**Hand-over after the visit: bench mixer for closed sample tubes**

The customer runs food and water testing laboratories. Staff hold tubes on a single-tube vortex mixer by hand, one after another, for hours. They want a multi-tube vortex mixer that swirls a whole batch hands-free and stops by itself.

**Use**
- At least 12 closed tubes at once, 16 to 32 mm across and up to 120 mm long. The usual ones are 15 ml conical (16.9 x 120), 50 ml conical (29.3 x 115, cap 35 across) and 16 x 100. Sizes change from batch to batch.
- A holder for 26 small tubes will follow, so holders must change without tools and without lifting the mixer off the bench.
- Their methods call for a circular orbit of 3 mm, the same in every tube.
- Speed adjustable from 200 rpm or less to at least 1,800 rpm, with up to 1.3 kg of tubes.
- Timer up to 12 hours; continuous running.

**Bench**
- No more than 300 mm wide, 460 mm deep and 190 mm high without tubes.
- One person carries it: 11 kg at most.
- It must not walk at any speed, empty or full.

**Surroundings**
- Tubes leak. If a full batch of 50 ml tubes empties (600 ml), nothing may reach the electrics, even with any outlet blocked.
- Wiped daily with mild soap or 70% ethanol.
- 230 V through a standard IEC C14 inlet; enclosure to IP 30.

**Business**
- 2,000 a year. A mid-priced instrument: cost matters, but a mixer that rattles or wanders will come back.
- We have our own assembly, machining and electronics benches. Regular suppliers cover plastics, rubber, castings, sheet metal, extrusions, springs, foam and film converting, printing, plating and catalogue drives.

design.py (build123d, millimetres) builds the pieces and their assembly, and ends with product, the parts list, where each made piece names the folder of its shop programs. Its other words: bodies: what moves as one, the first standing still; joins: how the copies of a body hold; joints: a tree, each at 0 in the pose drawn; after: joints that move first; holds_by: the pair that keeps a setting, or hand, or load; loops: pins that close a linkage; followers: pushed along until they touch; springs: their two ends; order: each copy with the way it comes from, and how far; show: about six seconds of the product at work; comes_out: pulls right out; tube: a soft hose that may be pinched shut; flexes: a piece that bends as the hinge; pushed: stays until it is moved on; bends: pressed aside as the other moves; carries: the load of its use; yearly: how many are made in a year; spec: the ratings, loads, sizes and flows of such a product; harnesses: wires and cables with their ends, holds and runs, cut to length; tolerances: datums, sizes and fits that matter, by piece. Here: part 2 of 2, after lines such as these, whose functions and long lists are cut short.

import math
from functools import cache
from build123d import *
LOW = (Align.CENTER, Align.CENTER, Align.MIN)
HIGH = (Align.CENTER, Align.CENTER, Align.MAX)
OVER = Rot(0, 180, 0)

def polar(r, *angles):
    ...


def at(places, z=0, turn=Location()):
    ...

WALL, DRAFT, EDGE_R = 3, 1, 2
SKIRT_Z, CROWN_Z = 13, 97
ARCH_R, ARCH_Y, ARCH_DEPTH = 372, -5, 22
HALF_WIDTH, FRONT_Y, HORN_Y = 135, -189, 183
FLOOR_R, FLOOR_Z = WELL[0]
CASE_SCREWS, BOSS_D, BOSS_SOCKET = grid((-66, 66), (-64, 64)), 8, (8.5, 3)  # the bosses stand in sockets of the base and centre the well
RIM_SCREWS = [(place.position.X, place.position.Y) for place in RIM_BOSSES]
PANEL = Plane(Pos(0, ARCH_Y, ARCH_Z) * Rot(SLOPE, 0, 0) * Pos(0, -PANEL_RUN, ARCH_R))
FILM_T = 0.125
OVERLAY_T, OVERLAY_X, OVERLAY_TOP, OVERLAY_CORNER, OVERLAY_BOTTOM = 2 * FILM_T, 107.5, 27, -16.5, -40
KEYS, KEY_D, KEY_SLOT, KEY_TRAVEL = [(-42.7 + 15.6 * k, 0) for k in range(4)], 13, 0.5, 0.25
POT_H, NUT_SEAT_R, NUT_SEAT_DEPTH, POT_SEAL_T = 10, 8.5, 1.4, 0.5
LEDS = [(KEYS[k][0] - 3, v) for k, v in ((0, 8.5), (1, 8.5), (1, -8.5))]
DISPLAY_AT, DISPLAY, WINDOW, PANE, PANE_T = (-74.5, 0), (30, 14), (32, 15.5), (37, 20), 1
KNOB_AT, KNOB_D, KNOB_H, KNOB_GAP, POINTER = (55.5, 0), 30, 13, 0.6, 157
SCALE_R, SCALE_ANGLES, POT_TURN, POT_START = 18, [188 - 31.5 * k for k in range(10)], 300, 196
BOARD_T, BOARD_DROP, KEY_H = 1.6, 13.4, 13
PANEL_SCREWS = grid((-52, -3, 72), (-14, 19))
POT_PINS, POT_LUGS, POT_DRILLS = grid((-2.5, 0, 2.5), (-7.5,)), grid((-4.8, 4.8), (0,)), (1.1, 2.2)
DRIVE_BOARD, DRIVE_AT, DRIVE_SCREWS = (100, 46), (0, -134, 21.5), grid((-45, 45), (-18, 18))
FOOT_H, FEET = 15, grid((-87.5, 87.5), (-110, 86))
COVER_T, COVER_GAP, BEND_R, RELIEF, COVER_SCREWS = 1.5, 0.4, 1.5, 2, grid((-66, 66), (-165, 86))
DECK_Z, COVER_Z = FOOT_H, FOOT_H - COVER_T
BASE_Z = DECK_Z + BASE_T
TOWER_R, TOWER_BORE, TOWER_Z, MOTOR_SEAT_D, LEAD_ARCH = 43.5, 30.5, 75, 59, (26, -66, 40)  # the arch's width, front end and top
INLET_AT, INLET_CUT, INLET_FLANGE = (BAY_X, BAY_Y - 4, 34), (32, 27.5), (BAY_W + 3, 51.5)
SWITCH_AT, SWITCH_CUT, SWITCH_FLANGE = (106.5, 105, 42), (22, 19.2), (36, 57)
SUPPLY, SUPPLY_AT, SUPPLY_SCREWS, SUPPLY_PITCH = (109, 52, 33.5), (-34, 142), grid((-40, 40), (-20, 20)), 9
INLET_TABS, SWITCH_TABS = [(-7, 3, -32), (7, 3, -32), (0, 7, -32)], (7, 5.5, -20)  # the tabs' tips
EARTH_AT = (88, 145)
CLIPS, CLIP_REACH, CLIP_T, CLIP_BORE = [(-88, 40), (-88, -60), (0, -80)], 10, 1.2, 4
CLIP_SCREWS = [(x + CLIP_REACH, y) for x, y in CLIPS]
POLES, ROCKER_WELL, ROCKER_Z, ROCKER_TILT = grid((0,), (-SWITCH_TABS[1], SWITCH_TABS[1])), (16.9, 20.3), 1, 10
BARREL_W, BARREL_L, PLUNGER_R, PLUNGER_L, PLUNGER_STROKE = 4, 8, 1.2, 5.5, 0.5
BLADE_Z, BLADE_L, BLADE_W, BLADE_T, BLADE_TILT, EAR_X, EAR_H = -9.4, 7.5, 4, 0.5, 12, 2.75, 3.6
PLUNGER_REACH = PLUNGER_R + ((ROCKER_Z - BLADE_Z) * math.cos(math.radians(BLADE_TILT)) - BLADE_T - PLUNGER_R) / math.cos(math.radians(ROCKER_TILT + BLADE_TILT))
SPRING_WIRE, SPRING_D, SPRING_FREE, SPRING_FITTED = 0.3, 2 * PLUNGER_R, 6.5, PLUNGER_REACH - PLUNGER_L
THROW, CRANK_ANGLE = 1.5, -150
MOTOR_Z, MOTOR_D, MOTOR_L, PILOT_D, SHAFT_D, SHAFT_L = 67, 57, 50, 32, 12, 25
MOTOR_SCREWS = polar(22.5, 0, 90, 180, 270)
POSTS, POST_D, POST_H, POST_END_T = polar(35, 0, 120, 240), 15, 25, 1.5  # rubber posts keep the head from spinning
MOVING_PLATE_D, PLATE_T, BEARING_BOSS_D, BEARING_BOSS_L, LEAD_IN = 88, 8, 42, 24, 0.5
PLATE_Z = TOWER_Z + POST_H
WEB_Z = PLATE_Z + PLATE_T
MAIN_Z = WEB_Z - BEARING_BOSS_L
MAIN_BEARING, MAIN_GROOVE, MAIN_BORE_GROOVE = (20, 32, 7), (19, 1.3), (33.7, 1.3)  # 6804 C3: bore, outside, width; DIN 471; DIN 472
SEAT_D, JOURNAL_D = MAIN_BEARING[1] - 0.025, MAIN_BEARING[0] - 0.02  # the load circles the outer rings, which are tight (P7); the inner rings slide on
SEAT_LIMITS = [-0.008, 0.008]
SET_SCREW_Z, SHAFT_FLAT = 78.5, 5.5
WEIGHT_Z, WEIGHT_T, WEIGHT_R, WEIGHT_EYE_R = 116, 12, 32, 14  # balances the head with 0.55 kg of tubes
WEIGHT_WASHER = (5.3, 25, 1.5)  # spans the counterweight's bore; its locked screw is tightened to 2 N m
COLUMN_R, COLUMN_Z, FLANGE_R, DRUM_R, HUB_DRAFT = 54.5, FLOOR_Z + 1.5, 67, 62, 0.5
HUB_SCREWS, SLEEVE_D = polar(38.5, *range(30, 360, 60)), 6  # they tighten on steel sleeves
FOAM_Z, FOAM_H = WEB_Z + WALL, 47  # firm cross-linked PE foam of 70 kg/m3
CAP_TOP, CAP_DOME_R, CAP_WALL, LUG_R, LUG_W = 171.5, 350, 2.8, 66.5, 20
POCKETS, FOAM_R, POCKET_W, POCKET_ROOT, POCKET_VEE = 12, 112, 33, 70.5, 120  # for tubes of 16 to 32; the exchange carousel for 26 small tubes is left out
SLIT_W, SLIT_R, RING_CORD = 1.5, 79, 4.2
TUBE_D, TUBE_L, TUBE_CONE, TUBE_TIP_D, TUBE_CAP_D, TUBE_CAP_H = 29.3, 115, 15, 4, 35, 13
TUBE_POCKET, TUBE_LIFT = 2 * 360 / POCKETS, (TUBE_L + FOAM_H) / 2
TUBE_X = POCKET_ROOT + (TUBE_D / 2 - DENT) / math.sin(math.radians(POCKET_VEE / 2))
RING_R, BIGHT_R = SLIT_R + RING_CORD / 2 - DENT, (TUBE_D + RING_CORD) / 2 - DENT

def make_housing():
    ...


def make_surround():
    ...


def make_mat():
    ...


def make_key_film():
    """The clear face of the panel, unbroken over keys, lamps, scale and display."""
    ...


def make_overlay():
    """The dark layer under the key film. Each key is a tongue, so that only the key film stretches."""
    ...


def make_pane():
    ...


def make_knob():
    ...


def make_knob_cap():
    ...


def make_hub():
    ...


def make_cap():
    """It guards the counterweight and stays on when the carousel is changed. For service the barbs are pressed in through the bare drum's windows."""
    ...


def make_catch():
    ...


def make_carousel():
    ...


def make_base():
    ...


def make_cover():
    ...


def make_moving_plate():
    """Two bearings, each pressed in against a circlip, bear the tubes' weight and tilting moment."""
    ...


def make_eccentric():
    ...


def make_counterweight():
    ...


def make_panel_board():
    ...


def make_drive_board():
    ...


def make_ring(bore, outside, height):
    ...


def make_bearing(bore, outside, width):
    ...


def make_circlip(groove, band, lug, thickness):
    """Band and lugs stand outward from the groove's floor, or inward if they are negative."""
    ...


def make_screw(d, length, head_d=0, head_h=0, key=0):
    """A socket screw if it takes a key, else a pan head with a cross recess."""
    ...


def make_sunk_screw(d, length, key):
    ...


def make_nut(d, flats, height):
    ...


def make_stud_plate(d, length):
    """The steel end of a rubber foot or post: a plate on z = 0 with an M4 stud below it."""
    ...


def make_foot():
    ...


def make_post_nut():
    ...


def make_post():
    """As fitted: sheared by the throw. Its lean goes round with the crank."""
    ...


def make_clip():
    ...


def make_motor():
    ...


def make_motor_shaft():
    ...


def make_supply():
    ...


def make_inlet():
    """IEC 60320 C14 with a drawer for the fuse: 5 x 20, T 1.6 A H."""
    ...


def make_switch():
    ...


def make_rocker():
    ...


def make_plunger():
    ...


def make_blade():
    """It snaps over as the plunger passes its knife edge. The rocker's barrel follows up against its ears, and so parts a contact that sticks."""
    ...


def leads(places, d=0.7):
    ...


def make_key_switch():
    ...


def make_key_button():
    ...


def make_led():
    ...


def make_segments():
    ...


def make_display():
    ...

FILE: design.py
def make_pot():
    with BuildPart() as pot:
        Box(9.5, 10.6, POT_H, align=LOW)
        Cylinder(3.5, 15, align=LOW)
        with Locations((0, -6.5)):
            Box(8.5, 3, 5, align=LOW)
        with Locations(*POT_LUGS):
            Box(0.8, 1.8, POT_H, align=LOW)
            Box(0.8, 1.8, 3.5, align=HIGH)
        add(leads(POT_PINS, 0.9))
        with Locations((0, 0, 15)):
            Hole(3.06, 7)
    return pot.part


def make_pot_shaft():
    with BuildPart() as shaft, Locations((0, 0, 25)):
        Cylinder(3, 16.8, align=HIGH)
        Box(1, 7, 7, align=HIGH, mode=Mode.SUBTRACT)
        with PolarLocations(3, 18, start_angle=10):
            Box(0.5, 0.4, 7, align=HIGH, mode=Mode.SUBTRACT)
    return shaft.part


def make_tube_ring():
    """As fitted: stretched round the slit's floor and the tube, which thins its cord."""
    wrap = math.degrees(math.acos((RING_R - BIGHT_R) / TUBE_X))
    floor, bight = polar(RING_R, wrap, 180, -wrap), [(TUBE_X + x, y) for x, y in polar(BIGHT_R, -wrap, 0, wrap)]
    with BuildPart() as ring:
        with BuildLine():
            for arc, following in ((floor, bight), (bight, floor)):
                ThreePointArc(*arc)
                Line(arc[-1], following[0])
        with BuildSketch(Plane.XZ.rotated((0, 0, wrap))), Locations((RING_R, 0)):
            Circle(RING_CORD / 2)
        sweep()
    return ring.part


def make_tube():
    with BuildPart() as tube:
        Cone(TUBE_TIP_D / 2, TUBE_D / 2, TUBE_CONE, align=LOW)
        with Locations((0, 0, TUBE_L)):
            Cylinder(TUBE_D / 2, TUBE_L - TUBE_CONE, align=HIGH)
            Cylinder(TUBE_CAP_D / 2, TUBE_CAP_H, align=HIGH)
    return tube.part


CRANK = Rot(0, 0, CRANK_ANGLE)
HEAD = Pos(*polar(THROW, CRANK_ANGLE)[0])
ON_PANEL = PANEL.location
ON_BOARD = ON_PANEL * Pos(0, 0, -BOARD_DROP)
ON_INLET = Plane(INLET_AT, x_dir=(0, 0, -1), z_dir=(0, 1, 0)).location
ON_SWITCH = Plane(SWITCH_AT, x_dir=(0, 0, 1), z_dir=(1, 0, 0)).location
ON_ROCKER = ON_SWITCH * Pos(0, 0, ROCKER_Z) * Rot(0, -ROCKER_TILT, 0)
ON_RING = HEAD * Pos(0, 0, FOAM_Z + FOAM_H / 2) * Rot(0, 0, TUBE_POCKET)
ON_TUBE = ON_RING * Pos(TUBE_X, 0, -TUBE_L / 2)
ON_SUPPLY = Pos(*SUPPLY_AT, DECK_Z)
KNOB = Pos(*KNOB_AT) * Rot(0, 0, POINTER)
MAIN_SEATS = [HEAD * Pos(0, 0, MAIN_Z), HEAD * Pos(0, 0, WEB_Z) * OVER]

if __name__ == "__main__":
    main_inner, main_outer = make_bearing(*MAIN_BEARING)
    pan_m4, pan_m3 = make_screw(4, 12, 8, 3.1), make_screw(3, 6, 5.6, 2.4)
    assembly = Compound(children=[
        Location() * make_housing(),  # Housing-1
        Location() * make_surround(),  # Surround-1
        Pos(0, 0, FLOOR_Z) * make_mat(),  # Well mat-1
        ON_PANEL * Pos(0, 0, -FILM_T) * make_key_film(),  # Key film-1
        ON_PANEL * Pos(0, 0, -OVERLAY_T) * make_overlay(),  # Overlay-1
        ON_PANEL * Pos(*DISPLAY_AT, -OVERLAY_T) * make_pane(),  # Display pane-1
        ON_PANEL * KNOB * make_knob(),  # Knob-1
        ON_PANEL * KNOB * Pos(0, 0, KNOB_H) * make_knob_cap(),  # Knob cap-1
        HEAD * make_hub(),  # Hub-1
        HEAD * make_cap(),  # Hub cap-1
        *[HEAD * Rot(0, 0, a) * make_catch() for a in (0, 180)],  # Cap catch
        HEAD * Pos(0, 0, FOAM_Z) * make_carousel(),  # Carousel-1
        ON_RING * make_tube_ring(),  # Tube ring-1
        ON_TUBE * make_tube(),  # Tube 50-1
        Location() * make_base(),  # Base-1
        Location() * make_cover(),  # Bottom cover-1
        *[p * pan_m4 for p in at(COVER_SCREWS, COVER_Z, OVER)],  # Cover screw
        *[p * make_foot() for p in at(FEET, DECK_Z)],  # Foot
        *[p * make_stud_plate(13, 13) for p in at(FEET, DECK_Z, OVER)],  # Foot stud
        *[p * make_screw(3.9, 25, 7.4, 3.2) for p in at(CASE_SCREWS, COVER_Z, OVER)],  # Case screw
        *[p * make_screw(3.9, 13, 7.4, 3.2) for p in at(RIM_SCREWS, COVER_Z, OVER)],  # Rim screw
        Pos(0, 0, MOTOR_Z) * make_motor(),  # Motor-1
        CRANK * Pos(0, 0, MOTOR_Z) * make_motor_shaft(),  # Motor shaft-1
        *[p * make_screw(4, 14, 7, 4, 3) for p in at(MOTOR_SCREWS, TOWER_Z)],  # Motor screw
        CRANK * make_eccentric(),  # Eccentric-1
        CRANK * Pos(0, SHAFT_FLAT + 6, SET_SCREW_Z) * Rot(-90, 0, 0) * make_screw(5, 6, key=2.5),  # Set screw-1
        CRANK * Pos(THROW, 0, WEIGHT_Z) * make_counterweight(),  # Counterweight-1
        HEAD * Pos(0, 0, WEIGHT_Z + WEIGHT_T) * make_ring(*WEIGHT_WASHER),  # Weight washer-1
        HEAD * Pos(0, 0, WEIGHT_Z + WEIGHT_T + WEIGHT_WASHER[2]) * make_screw(5, 12, 8.5, 5, 4),  # Weight screw-1
        *[p * make_stud_plate(POST_D, 10) for p in at(POSTS, TOWER_Z)],  # Post stud
        *[p * make_post() for p in at(POSTS, TOWER_Z, CRANK)],  # Rubber post
        *[HEAD * p * make_post_nut() for p in at(POSTS, PLATE_Z)],  # Post top plate
        *[HEAD * p * make_sunk_screw(4, 12, 2.5) for p in at(POSTS, WEB_Z - 0.2)],  # Post screw
        *[p * main_inner for p in MAIN_SEATS],  # Main inner ring
        *[p * main_outer for p in MAIN_SEATS],  # Main outer ring
        HEAD * Pos(0, 0, WEB_Z) * make_circlip(MAIN_GROOVE[0], 2.6, 4, 1.2),  # Main circlip-1
        *[p * Pos(0, 0, MAIN_BEARING[2]) * make_circlip(MAIN_BORE_GROOVE[0], -3.3, -3.4, 1.2) for p in MAIN_SEATS],  # Main bore circlip
        HEAD * make_moving_plate(),  # Moving plate-1
        *[HEAD * p * make_ring(4.5, SLEEVE_D, WALL) for p in at(HUB_SCREWS, WEB_Z)],  # Hub sleeve
        *[HEAD * p * make_ring(4.3, 9, 0.8) for p in at(HUB_SCREWS, FOAM_Z)],  # Hub washer
        *[HEAD * p * pan_m4 for p in at(HUB_SCREWS, FOAM_Z + 0.8)],  # Hub screw
        ON_BOARD * Pos(0, 0, -BOARD_T) * make_panel_board(),  # Panel board-1
        *[ON_BOARD * p * make_screw(2.9, 9.5, 5.5, 2.4) for p in at(PANEL_SCREWS, -BOARD_T, OVER)],  # Panel screw
        *[ON_BOARD * p * make_key_switch() for p in at(KEYS)],  # Key switch
        *[ON_BOARD * p * make_key_button() for p in at(KEYS)],  # Key button
        *[ON_BOARD * p * make_led() for p in at(LEDS)],  # Indicator LED
        ON_BOARD * Pos(*DISPLAY_AT) * make_display(),  # Display-1
        ON_BOARD * Pos(*DISPLAY_AT) * make_segments(),  # Display LED segments-1
        ON_BOARD * Pos(*KNOB_AT) * make_pot(),  # Potentiometer-1
        ON_BOARD * KNOB * make_pot_shaft(),  # Potentiometer shaft-1
        ON_PANEL * Pos(*KNOB_AT, -NUT_SEAT_DEPTH) * make_ring(7.05, 12, POT_SEAL_T),  # Sealing washer-1
        ON_PANEL * Pos(*KNOB_AT, POT_SEAL_T - NUT_SEAT_DEPTH) * make_nut(7, 10, 2),  # Potentiometer nut-1
        Pos(*DRIVE_AT) * make_drive_board(),  # Drive board-1
        *[Pos(*DRIVE_AT[:2]) * p * make_ring(3, 4.2, DRIVE_AT[2] - COVER_Z) for p in at(DRIVE_SCREWS, COVER_Z)],  # Standoff
        *[Pos(*DRIVE_AT) * p * pan_m3 for p in at(DRIVE_SCREWS, BOARD_T)],  # Board screw
        ON_SUPPLY * make_supply(),  # Power supply-1
        *[Pos(*SUPPLY_AT) * p * pan_m3 for p in at(SUPPLY_SCREWS, COVER_Z, OVER)],  # Supply screw
        ON_INLET * make_inlet(),  # Mains inlet-1
        ON_SWITCH * make_switch(),  # Mains switch-1
        ON_ROCKER * make_rocker(),  # Rocker-1
        *[ON_ROCKER * p * make_plunger() for p in at(POLES, -PLUNGER_REACH)],  # Rocker plunger
        *[ON_ROCKER * p * make_ring(SPRING_D - 2 * SPRING_WIRE, SPRING_D, SPRING_FITTED) for p in at(POLES, -SPRING_FITTED)],  # Rocker spring
        *[ON_SWITCH * p * make_blade() for p in at(POLES, BLADE_Z, Rot(0, BLADE_TILT, 0))],  # Contact blade
        Pos(*EARTH_AT, COVER_Z) * Cylinder(2, 12, align=LOW),  # Earth stud-1
        Pos(*EARTH_AT, DECK_Z) * make_ring(4.3, 8, 0.8),  # Earth washer-1
        Pos(*EARTH_AT, DECK_Z + 1.6) * make_nut(4, 7, 3.2),  # Earth nut-1
        *[p * make_clip() for p in at(CLIPS, BASE_Z)],  # Cable clip
        *[p * pan_m4 for p in at(CLIP_SCREWS, BASE_Z + 2 * CLIP_T)],  # Clip screw
    ])


def made(folder, material, finish, **more):
    return {"folder": folder, "material": material, "finish": finish, **more}


def bought(name, material, finish, grams, **more):
    return {"bought": name, "material": material, "finish": finish, "grams": grams, **more}


def copies(name, count, first=1):
    return [f"{name}-{k}" for k in range(first, first + count)]


def threads(places, d, pitch, z0, z1, male=False):
    return [{"male": male, "d": d, "pitch": pitch, "from": [x, y, z0], "to": [x, y, z1]} for x, y in places]


def point(place, x=0, y=0, z=0):
    return [round(v, 3) for v in (place * Pos(x, y, z)).position]


def put(names, way=None, travel=30, **more):
    return {"put": [names] if isinstance(names, str) else names, **({"from": way, "travel": travel} if way else {}), **more}


def terminals(on, by, out, **pins):
    return {"on": on, "by": by, "at": [sum(v) / len(pins) for v in zip(*pins.values())], "out": out, "pins": pins}


def mains(name, first, second, run):
    return {"name": name, "after": "Board screw-1", "ends": {"a": first, "b": second}, "runs": [["a", *run, "b"]],
            "wires": [[net, f"a.{net}", f"b.{net}", f"0.75 mm2 {colour}", 0.4] for net, colour in (("L", "brown"), ("N", "blue"))]}


def switch_tabs(row):
    return terminals("Mains switch-1", "spade 4.8", LEFT, L=point(ON_SWITCH, row, -SWITCH_TABS[1], SWITCH_TABS[2]), N=point(ON_SWITCH, row, *SWITCH_TABS[1:]))


def supply_block(side, *names):
    pins = {name: point(ON_SUPPLY, side * SUPPLY[0] / 2, y, 14) for name, y in zip(names, (SUPPLY_PITCH / 2, -SUPPLY_PITCH / 2))}
    return terminals("Power supply-1", "ferrule", [side, 0, 0], **pins)


def clip(k):
    return {"by": f"Cable clip-{k}", "at": [*CLIPS[k - 1], BASE_Z + CLIP_T + CLIP_BORE / 2], "along": FRONT}


def plugged(ends, *wires):
    return [[net, f"{ends[0]}.{k}", f"{ends[1]}.{k}", size, amps] for k, (net, size, amps) in enumerate(wires, 1)]


def act(name, joint, end, grip, place, by, curve, start=0, hold="Housing-1"):
    return {"act": name, "joint": joint, "from": start, "to": end, "grip": grip, "at": place, "hold": hold, "by": by, "curve": curve, "source": "worked"}


UP, DOWN, LEFT, FRONT = [0, 0, 1], [0, 0, -1], [-1, 0, 0], [0, -1, 0]
OUT = [round(v, 5) for v in PANEL.z_dir]
BACK = [-v for v in OUT]
WHITE, DARK, GREY = "#eeeef0 plastic", "#3c3f49 plastic", "#30353b plastic"
MOTOR = "brushless DC motor 57 x 50, 24 V 30 W, 3000 rpm, shaft 12 in two 6001 ball bearings, with Hall sensors and thermal cut-out"
BEARING = "sealed ball bearing 6804-2RS C3, 20 x 32 x 7"
POST = "rubber buffer mount 15 x 25 M4, stud 10 mm and tapped hole, 55 Shore A"
FOOT = "damping rubber foot with stud 15 x 15, M4 x 13, butyl 30 Shore A, 20 N/mm, loss factor 0.3, 4 kg"
SWITCH = f"two-pole mains rocker switch with green lamp, 6 A 230 V, 3 N, snap-in 19.2 x 22; its compression springs: wire {SPRING_WIRE}, free length {SPRING_FREE}, 1.1 N/mm"
KEY = "tactile switch 6 x 6 x 13, through-hole, 1.6 N"
POT = "PCB potentiometer 9 mm, 10k linear, M7 bush, splined shaft 15"
DIGITS = "LED display, four digits of 9.2 mm, green, common cathode, on a spacer"
TWO, THREE, FOUR, MIDDLE = range(1, 3), range(1, 4), range(1, 5), [(0, 0)]
LIFT, SPEED_RANGE = CAP_TOP - FOAM_Z, [POINTER - POT_START, POINTER - POT_START + POT_TURN]
LOCKED = {"Eccentric-1": ["Set screw-1", "Weight screw-1", *copies("Main inner ring", 2)], "Motor-1": copies("Motor screw", 4), "Moving plate-1": copies("Hub screw", 6),
          "Base-1": copies("Post stud", 3) + copies("Foot stud", 4), **{f"Post top plate-{k}": [f"Post screw-{k}"] for k in THREE}}
ON_SEATS = [[SEAT_D / 2, 0, z] for z in (MAIN_Z + MAIN_BEARING[2] / 2, WEB_Z - MAIN_BEARING[2] / 2)]
TOOTH = point(HEAD * Rot(0, 0, 180 / POCKETS - 90), FOAM_R - 6, 0, FOAM_Z + FOAM_H / 4)
ON_TUBE_CAP, TUBE_RUBS = point(ON_TUBE, TUBE_CAP_D / 2, 0, TUBE_L - TUBE_CAP_H / 2), [["Tube 50-1", "Tube ring-1"], ["Tube 50-1", "Carousel-1"]]
CLICKS = [[f"Rocker plunger-{k}", f"Contact blade-{k}"] for k in TWO]

product = {
    "name": "Multi-tube vortex mixer",
    "yearly": 2000,
    "pieces": {
        "Housing": made("housing", "PC-ABS V0", WHITE),
        "Surround": made("surround", "ABS", DARK),
        "Well mat": made("well_mat", "rubber EPDM", "black rubber"),
        "Key film": made("key_film", "PET", "clear", flexible=True),
        "Overlay": made("overlay", "PET", GREY, flexible=True),
        "Display pane": made("display_pane", "PC", "clear"),
        "Knob": made("knob", "ABS", "black plastic"),
        "Knob cap": made("knob_cap", "aluminium 6061-T6", "aluminium"),
        "Hub": made("hub", "ABS", WHITE),
        "Hub cap": made("hub_cap", "ABS", WHITE),
        "Cap catch": made("cap_catch", "ABS", DARK),
        "Carousel": made("carousel", "foam", "#38383a foam"),
        "Base": made("base", "cast iron", "black paint"),
        "Bottom cover": made("bottom_cover", "galvanised steel DX51D", "zinc steel"),
        "Moving plate": made("moving_plate", "aluminium 6061-T6", "aluminium"),
        "Eccentric": made("eccentric", "steel C45", "blackened steel"),
        "Counterweight": made("counterweight", "mild steel S235", "zinc steel"),
        "Panel board": made("panel_board", "FR4", "green"),  # both controllers' firmware is left out
        "Drive board": made("drive_board", "FR4", "green"),
        "Tube ring": bought("rubber ring 138 x 4.5, 60 Shore A, fitted stretched", "rubber EPDM", "black rubber", 8.5),
        "Tube 50": bought("conical tube 50 ml, 29.3 x 115, capped and full", "pp", "clear", 63, prop=True),
        "Foot": bought(FOOT, "rubber, 30 shore a", "black rubber", 2.4),
        "Foot stud": bought(FOOT, "zinc steel", "zinc steel", 2.6, threads=threads(MIDDLE, 4, 0.7, 0, -13, True)),
        "Post stud": bought(POST, "zinc steel", "zinc steel", 2.9, threads=threads(MIDDLE, 4, 0.7, 0, -10, True)),
        "Rubber post": bought(POST, "rubber, 55 shore a", "black rubber", 4.4, flexible=True),
        "Post top plate": bought(POST, "zinc steel", "zinc steel", 2.5, threads=threads(MIDDLE, 4, 0.7, 0, -5)),
        "Motor": bought(MOTOR, "aluminium", "black paint", 520, threads=threads(MOTOR_SCREWS, 4, 0.7, 0, -8)),
        "Motor shaft": bought(MOTOR, "steel", "steel", 48),
        "Power supply": bought("encapsulated power supply 230 V to 24 V, 45 W, class II, screw terminals", "pbt", "black plastic", 260, threads=threads(SUPPLY_SCREWS, 3, 0.5, 0, 6)),
        "Mains inlet": bought("IEC appliance inlet C14, 10 A, with fuse, snap-in, 1.5 mm panel", "pa6", "black plastic", 17),
        "Mains switch": bought(SWITCH, "pa66", "black plastic", 4.3),
        "Rocker": bought(SWITCH, "pc", "green plastic", 2),
        "Rocker plunger": bought(SWITCH, "pa66", "white plastic", 0.03),
        "Rocker spring": bought(SWITCH, "spring steel", "steel", 0.04),
        "Contact blade": bought(SWITCH, "brass", "silver", 0.3),  # silver-plated
        "Key switch": bought(KEY, "pa6", "black plastic", 0.3),
        "Key button": bought(KEY, "pom", "black plastic", 0.1),
        "Potentiometer": bought(POT, "zinc steel", "zinc steel", 3.4, threads=threads(MIDDLE, 7, 0.75, POT_H + 0.5, 15, True)),
        "Potentiometer nut": bought("thin panel nut M7x0.75, hexagon 10, 2 thick, brass", "brass", "nickel", 0.9, threads=threads(MIDDLE, 7, 0.75, 0, 2)),
        "Sealing washer": bought("nylon sealing washer M7, 7 x 12 x 0.5", "pa6", "white plastic", 0.05),
        "Potentiometer shaft": bought(POT, "aluminium", "aluminium", 1.1),
        "Indicator LED": bought("LED 3 mm, yellow-green, on a spacer", "epoxy", "#c8d020 plastic", 0.2),
        "Display": bought(DIGITS, "pc", "#3a3d34 plastic", 4),
        "Display LED segments": bought(DIGITS, "epoxy", "#b4f050 plastic", 0.5),
        "Cable clip": bought("nylon P-clip 4 mm, 10 wide, M4, black", "pa6", "black plastic", 0.6, flexible=True),
        "Main inner ring": bought(BEARING, "steel", "steel", 7),
        "Main outer ring": bought(BEARING, "steel", "steel", 12),
        "Main circlip": bought("circlip DIN 471 for shaft 20", "spring steel", "blackened steel", 1.3, flexible=True),
        "Main bore circlip": bought("circlip JV for bore 32, inverted lugs", "spring steel", "blackened steel", 2.3, flexible=True),  # clears the inner rings
        "Earth washer": bought("toothed lock washer DIN 6798 A M4", "spring steel", "zinc steel", 0.2),
        "Hub sleeve": bought("knurled compression limiter M4, 4.5 x 6 x 3", "steel", "zinc steel", 0.3),
        "Weight washer": bought("large or penny washer M5, 25 x 1.5, zinc steel", "steel", "zinc steel", 5.5),
        **{name: {"bought": size} for name, size in {
            "Cover screw": "ISO7045 M4x12", "Hub screw": "ISO7045 M4x12", "Clip screw": "ISO7045 M4x12", "Board screw": "ISO7045 M3x6", "Supply screw": "ISO7045 M3x6",
            "Case screw": "TAPPING 3.9x25", "Rim screw": "TAPPING 3.9x13", "Panel screw": "TAPPING 2.9x9.5", "Post screw": "ISO10642 M4x12", "Motor screw": "ISO4762 M4x14",
            "Weight screw": "ISO4762 M5x12", "Set screw": "ISO4026 M5x6", "Hub washer": "ISO7089 M4", "Earth nut": "ISO4032 M4", "Earth stud": "STUD M4x12", "Standoff": "STANDOFF M3x8"}.items()},
    },
    "bodies": {
        "frame": ["Base-1"],
        "crank": ["Motor shaft-1", "Eccentric-1", "Set screw-1", *copies("Main inner ring", 2), "Main circlip-1", "Counterweight-1", "Weight washer-1", "Weight screw-1"],
        "head": ["Moving plate-1", *copies("Main outer ring", 2), *copies("Main bore circlip", 2), *copies("Post top plate", 3), *copies("Post screw", 3),
                 "Hub-1", *copies("Hub sleeve", 6), *copies("Hub washer", 6), *copies("Hub screw", 6), "Hub cap-1", *copies("Cap catch", 2)],
        "carousel": ["Carousel-1", "Tube ring-1"],
        "tube": ["Tube 50-1"],
        **{f"post {k}": [f"Rubber post-{k}"] for k in THREE},
        "knob": ["Knob-1", "Knob cap-1", "Potentiometer shaft-1"],
        "rocker": ["Rocker-1", *copies("Rocker spring", 2)],
        "plungers": copies("Rocker plunger", 2), "blades": copies("Contact blade", 2),  # both poles move in step
        **{f"key {k}": [f"Key button-{k}"] for k in FOUR},
    },
    "joins": [
        *[[name, "Housing-1", "glue"] for name in ("Surround-1", "Overlay-1", "Display pane-1")], ["Well mat-1", "Housing-1", "rests"],
        ["Key film-1", "Overlay-1", "glue"], ["Knob cap-1", "Knob-1", "glue"], ["Knob-1", "Potentiometer shaft-1", "press"],
        *[[name, *held] for name in copies("Cap catch", 2) for held in (("Hub cap-1", "glue"), ("Hub-1", "snap"))],
        *[[name, into, "glue"] for into, names in LOCKED.items() for name in names],  # removable thread locker and retaining compound
        *[[name, "Bottom cover-1", "snap"] for name in ("Mains inlet-1", "Mains switch-1")],
        *[[name, "Bottom cover-1", "press"] for name in ("Earth stud-1", *copies("Standoff", 4))],  # self-clinching
        *[[name, "Panel board-1", "solder"] for name in (*copies("Key switch", 4), *copies("Indicator LED", 3), "Display-1", "Potentiometer-1")],
        *[[name, "Moving plate-1", "press"] for name in copies("Main outer ring", 2)],  # pressed in with retaining compound
        *[[name, "Hub-1", "press"] for name in copies("Hub sleeve", 6)],
    ],
    "joints": [
        {"name": "motor", "type": "hinge", "on": "frame", "moves": "crank", "at": [0, 0, MOTOR_Z], "axis": UP},
        {"name": "orbit", "type": "hinge", "on": "crank", "moves": "head", "at": point(MAIN_SEATS[1]), "axis": UP},
        *[{"name": f"post {k}", "type": "hinge", "on": "frame", "moves": f"post {k}", "at": [*POSTS[k - 1], TOWER_Z], "axis": UP, "flexes": f"Rubber post-{k}"} for k in THREE],
        {"name": "carousel", "type": "slide", "on": "head", "moves": "carousel", "at": point(HEAD, z=FOAM_Z), "axis": UP, "range": [0, LIFT], "comes_out": True,
         "holds_by": ["Carousel-1", "Hub-1"]},
        {"name": "tube", "type": "slide", "on": "carousel", "moves": "tube", "at": point(ON_RING, TUBE_X), "axis": UP, "range": [0, TUBE_LIFT], "comes_out": True, "holds_by": TUBE_RUBS[0]},
        {"name": "speed", "type": "hinge", "on": "frame", "moves": "knob", "at": point(ON_PANEL, *KNOB_AT), "axis": BACK, "range": SPEED_RANGE,
         "holds_by": ["Potentiometer shaft-1", "Potentiometer-1"]},
        {"name": "power", "type": "hinge", "on": "frame", "moves": "rocker", "at": point(ON_ROCKER), "axis": FRONT, "range": [0, 2 * ROCKER_TILT], "holds_by": CLICKS[0]},
        {"name": "blades", "type": "hinge", "on": "frame", "moves": "blades", "at": point(ON_SWITCH, z=BLADE_Z), "axis": [0, 1, 0], "range": [0, 2 * BLADE_TILT]},
        {"name": "plungers", "type": "slide", "on": "rocker", "moves": "plungers", "at": point(ON_ROCKER, z=-BARREL_L), "axis": [round(v, 5) for v in Plane(ON_ROCKER).z_dir], "range": [0, PLUNGER_STROKE]},
        *[{"name": f"key {k}", "type": "slide", "on": "frame", "moves": f"key {k}", "at": point(ON_PANEL, *KEYS[k - 1]), "axis": BACK, "range": [0, KEY_TRAVEL]} for k in FOUR],
    ],
    "loops": [{"between": ["head", f"post {k}"], "at": point(HEAD, *POSTS[k - 1], PLATE_Z), "axis": UP} for k in THREE],
    "followers": [{"joint": "blades", "between": ["Contact blade-1", "Rocker-1"], "pushed": True}, {"joint": "plungers", "between": CLICKS[0], "toward": -1}],
    "springs": [{"copy": f"Rocker spring-{k}", "from": ["rocker", point(ON_ROCKER, *POLES[k - 1])], "to": ["plungers", point(ON_ROCKER, *POLES[k - 1], -SPRING_FITTED)]} for k in TWO],
    "bends": [["Tube ring-1", "Tube 50-1"]],
    "order": [
        put("Base-1"), put(["Motor-1", "Motor shaft-1"], DOWN, 90), put(copies("Motor screw", 4), UP),
        *[put([f"Post stud-{k}", f"Rubber post-{k}", f"Post top plate-{k}"], UP) for k in THREE],
        {"group": "table", "steps": [
            put("Moving plate-1"), put("Main bore circlip-1", DOWN), put("Main bore circlip-2", UP),
            put(["Main inner ring-1", "Main outer ring-1"], DOWN), put(["Main inner ring-2", "Main outer ring-2"], UP), put("Eccentric-1", DOWN, 50), put("Main circlip-1", UP)]},
        put("@table", UP, 40), put(copies("Post screw", 3), UP), put("Set screw-1", point(CRANK, y=1), 50),  # tightened once the posts have set the height
        put("Counterweight-1", UP), put("Weight washer-1", UP), put("Weight screw-1", UP),
        {"group": "cover", "steps": [put("Bottom cover-1"), put(["Earth stud-1", *copies("Standoff", 4)], DOWN)]},
        put("@cover", DOWN, 60), put(copies("Cover screw", 4), DOWN), *[put([f"Foot-{k}", f"Foot stud-{k}"], DOWN) for k in FOUR],
        put("Mains inlet-1", [0, 1, 0], 40), put(["Mains switch-1", "Rocker-1", *copies("Rocker spring", 2), *CLICKS[0], *CLICKS[1]], [1, 0, 0]),
        put("Power supply-1", UP, 50), put(copies("Supply screw", 4), DOWN), put("Drive board-1", UP), put(copies("Board screw", 4), UP),
        put("Earth washer-1", UP), put("Earth nut-1", UP), put(copies("Cable clip", 3), UP), put(copies("Clip screw", 3), UP),
        {"group": "controls", "steps": [
            put("Panel board-1"), *[put([f"Key switch-{k}", f"Key button-{k}"], OUT) for k in FOUR], put(copies("Indicator LED", 3), OUT),
            put(["Display-1", "Display LED segments-1"], OUT), put(["Potentiometer-1", "Potentiometer shaft-1"], OUT)]},
        {"group": "knob", "steps": [put("Knob-1"), put("Knob cap-1", OUT)]},
        {"group": "case", "steps": [
            put("Housing-1"), put("@controls", BACK, 60), put(copies("Panel screw", 6), BACK), put("Sealing washer-1", OUT), put("Potentiometer nut-1", OUT),
            put("Display pane-1", UP), put("Overlay-1", OUT), put("Key film-1", OUT), put("@knob", OUT), put("Surround-1", UP)]},
        put("@case", UP, 130), put(copies("Case screw", 4), DOWN), put(copies("Rim screw", 4), DOWN), put("Well mat-1", UP, 100),
        {"group": "hub", "steps": [put("Hub-1"), put(copies("Hub sleeve", 6), UP, 60)]},
        put("@hub", UP, 100), put(copies("Hub washer", 6), UP, 60), put(copies("Hub screw", 6), UP, 70),
        {"group": "cap", "steps": [put("Hub cap-1"), put(copies("Cap catch", 2), UP)]}, put("@cap", UP),
        {"group": "carousel", "steps": [put("Carousel-1"), put("Tube ring-1", in_place="opened")]},  # the closed ring is stretched over the teeth
        put("@carousel", UP, 70), put("Tube 50-1", UP, 100),
    ],

    "harnesses": [
        mains("Mains in", terminals("Mains inlet-1", "spade 6.3", FRONT, L=point(ON_INLET, *INLET_TABS[0]), N=point(ON_INLET, *INLET_TABS[1])), switch_tabs(0), [35]),
        mains("Mains out", switch_tabs(SWITCH_TABS[0]), supply_block(1, "L", "N"), [75, [45, 122, 48]]),
        {"name": "Earth", "after": "Board screw-1", "runs": [["inlet", 80, [55, 106, 23], [80, 114, 19], "stud"]], "wires": [["PE", "inlet.1", "stud.1", "0.75 mm2 green-yellow"]],
         "ends": {"inlet": {"on": "Mains inlet-1", "by": "spade 6.3", "at": point(ON_INLET, *INLET_TABS[2]), "out": FRONT},
                  "stud": {"on": "Earth stud-1", "by": "ring M4", "at": [*EARTH_AT, DECK_Z + 0.8], "out": FRONT, "row": UP}}},
        {"name": "24 V", "after": "Clip screw-1", "ends": {"supply": supply_block(-1, "plus", "minus"), "drive": {"board": "Drive board-1", "ref": "J1"}}, "holds": {"rear": clip(1), "front": clip(2)},
         "runs": [["supply", 115, [-100, 115, 33], "rear"], {"via": ["rear", 102, "front"], "cover": "sleeve"}, ["front", 105, [-80, -100, 39], [-55, -122, 50], "drive"]],
         "wires": [["+24V", "supply.plus", "drive.2", "AWG20 red", 1.6], ["GND", "supply.minus", "drive.1", "AWG20 black", 1.6]]},
        {"name": "Motor", "after": "Clip screw-1", "holds": {"clip": clip(3)}, "runs": [["motor", 55, "clip", 52, [0, -108, 40], "drive"]],
         "ends": {"motor": {"on": "Motor-1", "by": "lead", "at": [0, -MOTOR_D / 2, MOTOR_Z - MOTOR_L + 5], "out": FRONT, "row": [1, 0, 0], "pitch": 1.6}, "drive": {"board": "Drive board-1", "ref": "J2"}},
         "wires": plugged(("motor", "drive"), ("U", "AWG22 yellow", 1.5), ("V", "AWG22 orange", 1.5), ("W", "AWG22 violet", 1.5), ("GND", "AWG26 black", 0.02), ("+5V", "AWG26 red", 0.02),
                          ("H1", "AWG26 blue", 0.01), ("H2", "AWG26 green", 0.01), ("H3", "AWG26 white", 0.01))},
        {"name": "Panel link", "after": "Clip screw-1", "ends": {"drive": {"board": "Drive board-1", "ref": "J3"}, "panel": {"board": "Panel board-1", "ref": "J1"}},
         "runs": [{"via": ["drive", 260, [10, -134, 48], [-60, -136, 48], [-72, -132, 56], [-60, -126, 63], [10, -124, 63], "panel"], "cover": "ties"}],  # a loop that lets the housing lie beside the base
         "wires": plugged(("drive", "panel"), ("+5V", "AWG26 red", 0.12), ("GND", "AWG26 black", 0.12), ("RUN", "AWG26 white", 0.01), ("TORQUE", "AWG26 yellow", 0.01), ("TACHO", "AWG26 blue", 0.01))},
    ],
    "tolerances": {"Moving plate": {"datums": [[BEARING_BOSS_D / 2, 0, WEB_Z], ON_SEATS[0]], "features": [{"at": place, "size": SEAT_LIMITS} for place in ON_SEATS]}},
    "carries": [{"on": ["Carousel-1"], "newtons": 15}],
    "spec": {
        "size": [270, 410, 172], "grams": 9800, "volts": 230, "watts": 50, "ip": 30, "rpm": 2000, "range_c": [5, 40], "meets": ["water", "ethanol"],
        "loads": [{"on": "Hub-1", "newtons": 99, "way": [1, 0, 0], "at": point(HEAD, -DRUM_R, 0, FOAM_Z + FOAM_H / 2)}, {"joint": "motor", "newton_metres": 0.1}],
        "acts": [
            act("push carousel on", "carousel", 0, "Carousel-1", TOOTH, [["Carousel-1", "Hub-1"], ["Carousel-1", "Hub cap-1"]], [[LIFT, 0], [50, 10], [2, 50], [0, 50]], start=LIFT),
            act("pull the ring aside and put tube behind it", "tube", 0, "Tube 50-1", ON_TUBE_CAP, TUBE_RUBS, [[TUBE_LIFT, -0.6], [44, -0.6], [41, 11.6], [0, 11.6]],
                start=TUBE_LIFT, hold="Tube ring-1"),  # the other hand lets the ring go once the cone has passed it
            act("switch on", "power", 2 * ROCKER_TILT, "Rocker-1", point(ON_ROCKER, 6.5, 0, 2.5), [*copies("Rocker spring", 2), *CLICKS], [[0, 2.9], [8, 2.3], [10, -0.6], [20, -1.3]]),
            act("key press", "key 1", KEY_TRAVEL, "Key button-1", point(ON_PANEL, *KEYS[0], KEY_H - BOARD_DROP), ["the bought switch's dome", "the key film"],
                [[0, 0.2], [0.15, 2.3], [0.2, 1.9], [KEY_TRAVEL, 3]]),  # the finger presses the film that lies on the button
            act("set speed", "speed", SPEED_RANGE[1], "Knob-1", point(ON_PANEL * KNOB, KNOB_D / 2 - 0.3, 0, 6), ["grease"], [[SPEED_RANGE[0], 15], [SPEED_RANGE[1], 15]], start=SPEED_RANGE[0]),
            act("draw tube out", "tube", TUBE_LIFT, "Tube 50-1", ON_TUBE_CAP, TUBE_RUBS, [[0, 12.8], [41, 12.8], [44, 2], [58, 0.6], [TUBE_LIFT, 0.6]], hold="Carousel-1"),
            act("pull carousel off", "carousel", LIFT, "Carousel-1", TOOTH, [["Carousel-1", "Hub-1"], ["Carousel-1", "Hub cap-1"]], [[0, 45], [2, 52], [50, 10], [LIFT, 0]]),
            {"act": "lift", "mate": "bench", "grip": "Housing-1", "at": [HALF_WIDTH - 2, ARCH_Y, CROWN_Z - ARCH_DEPTH], "by": ["weight"], "curve": [[0, 0], [2, 94], [50, 95]], "source": "worked"}],
    },
    "show": [
        {"move": {"power": 2 * ROCKER_TILT}, "seconds": 0.3}, {"light": True, "seconds": 0.3}, {"move": {"key 1": KEY_TRAVEL}, "seconds": 0.2}, {"move": {"key 1": 0}, "seconds": 0.2},
        {"move": {"speed": 180, "motor": 720}, "seconds": 1.5}, {"move": {"motor": 4320}, "seconds": 2.5, "steady": True},
        {"move": {"speed": 0, "motor": 4680}, "seconds": 1},
    ],
}
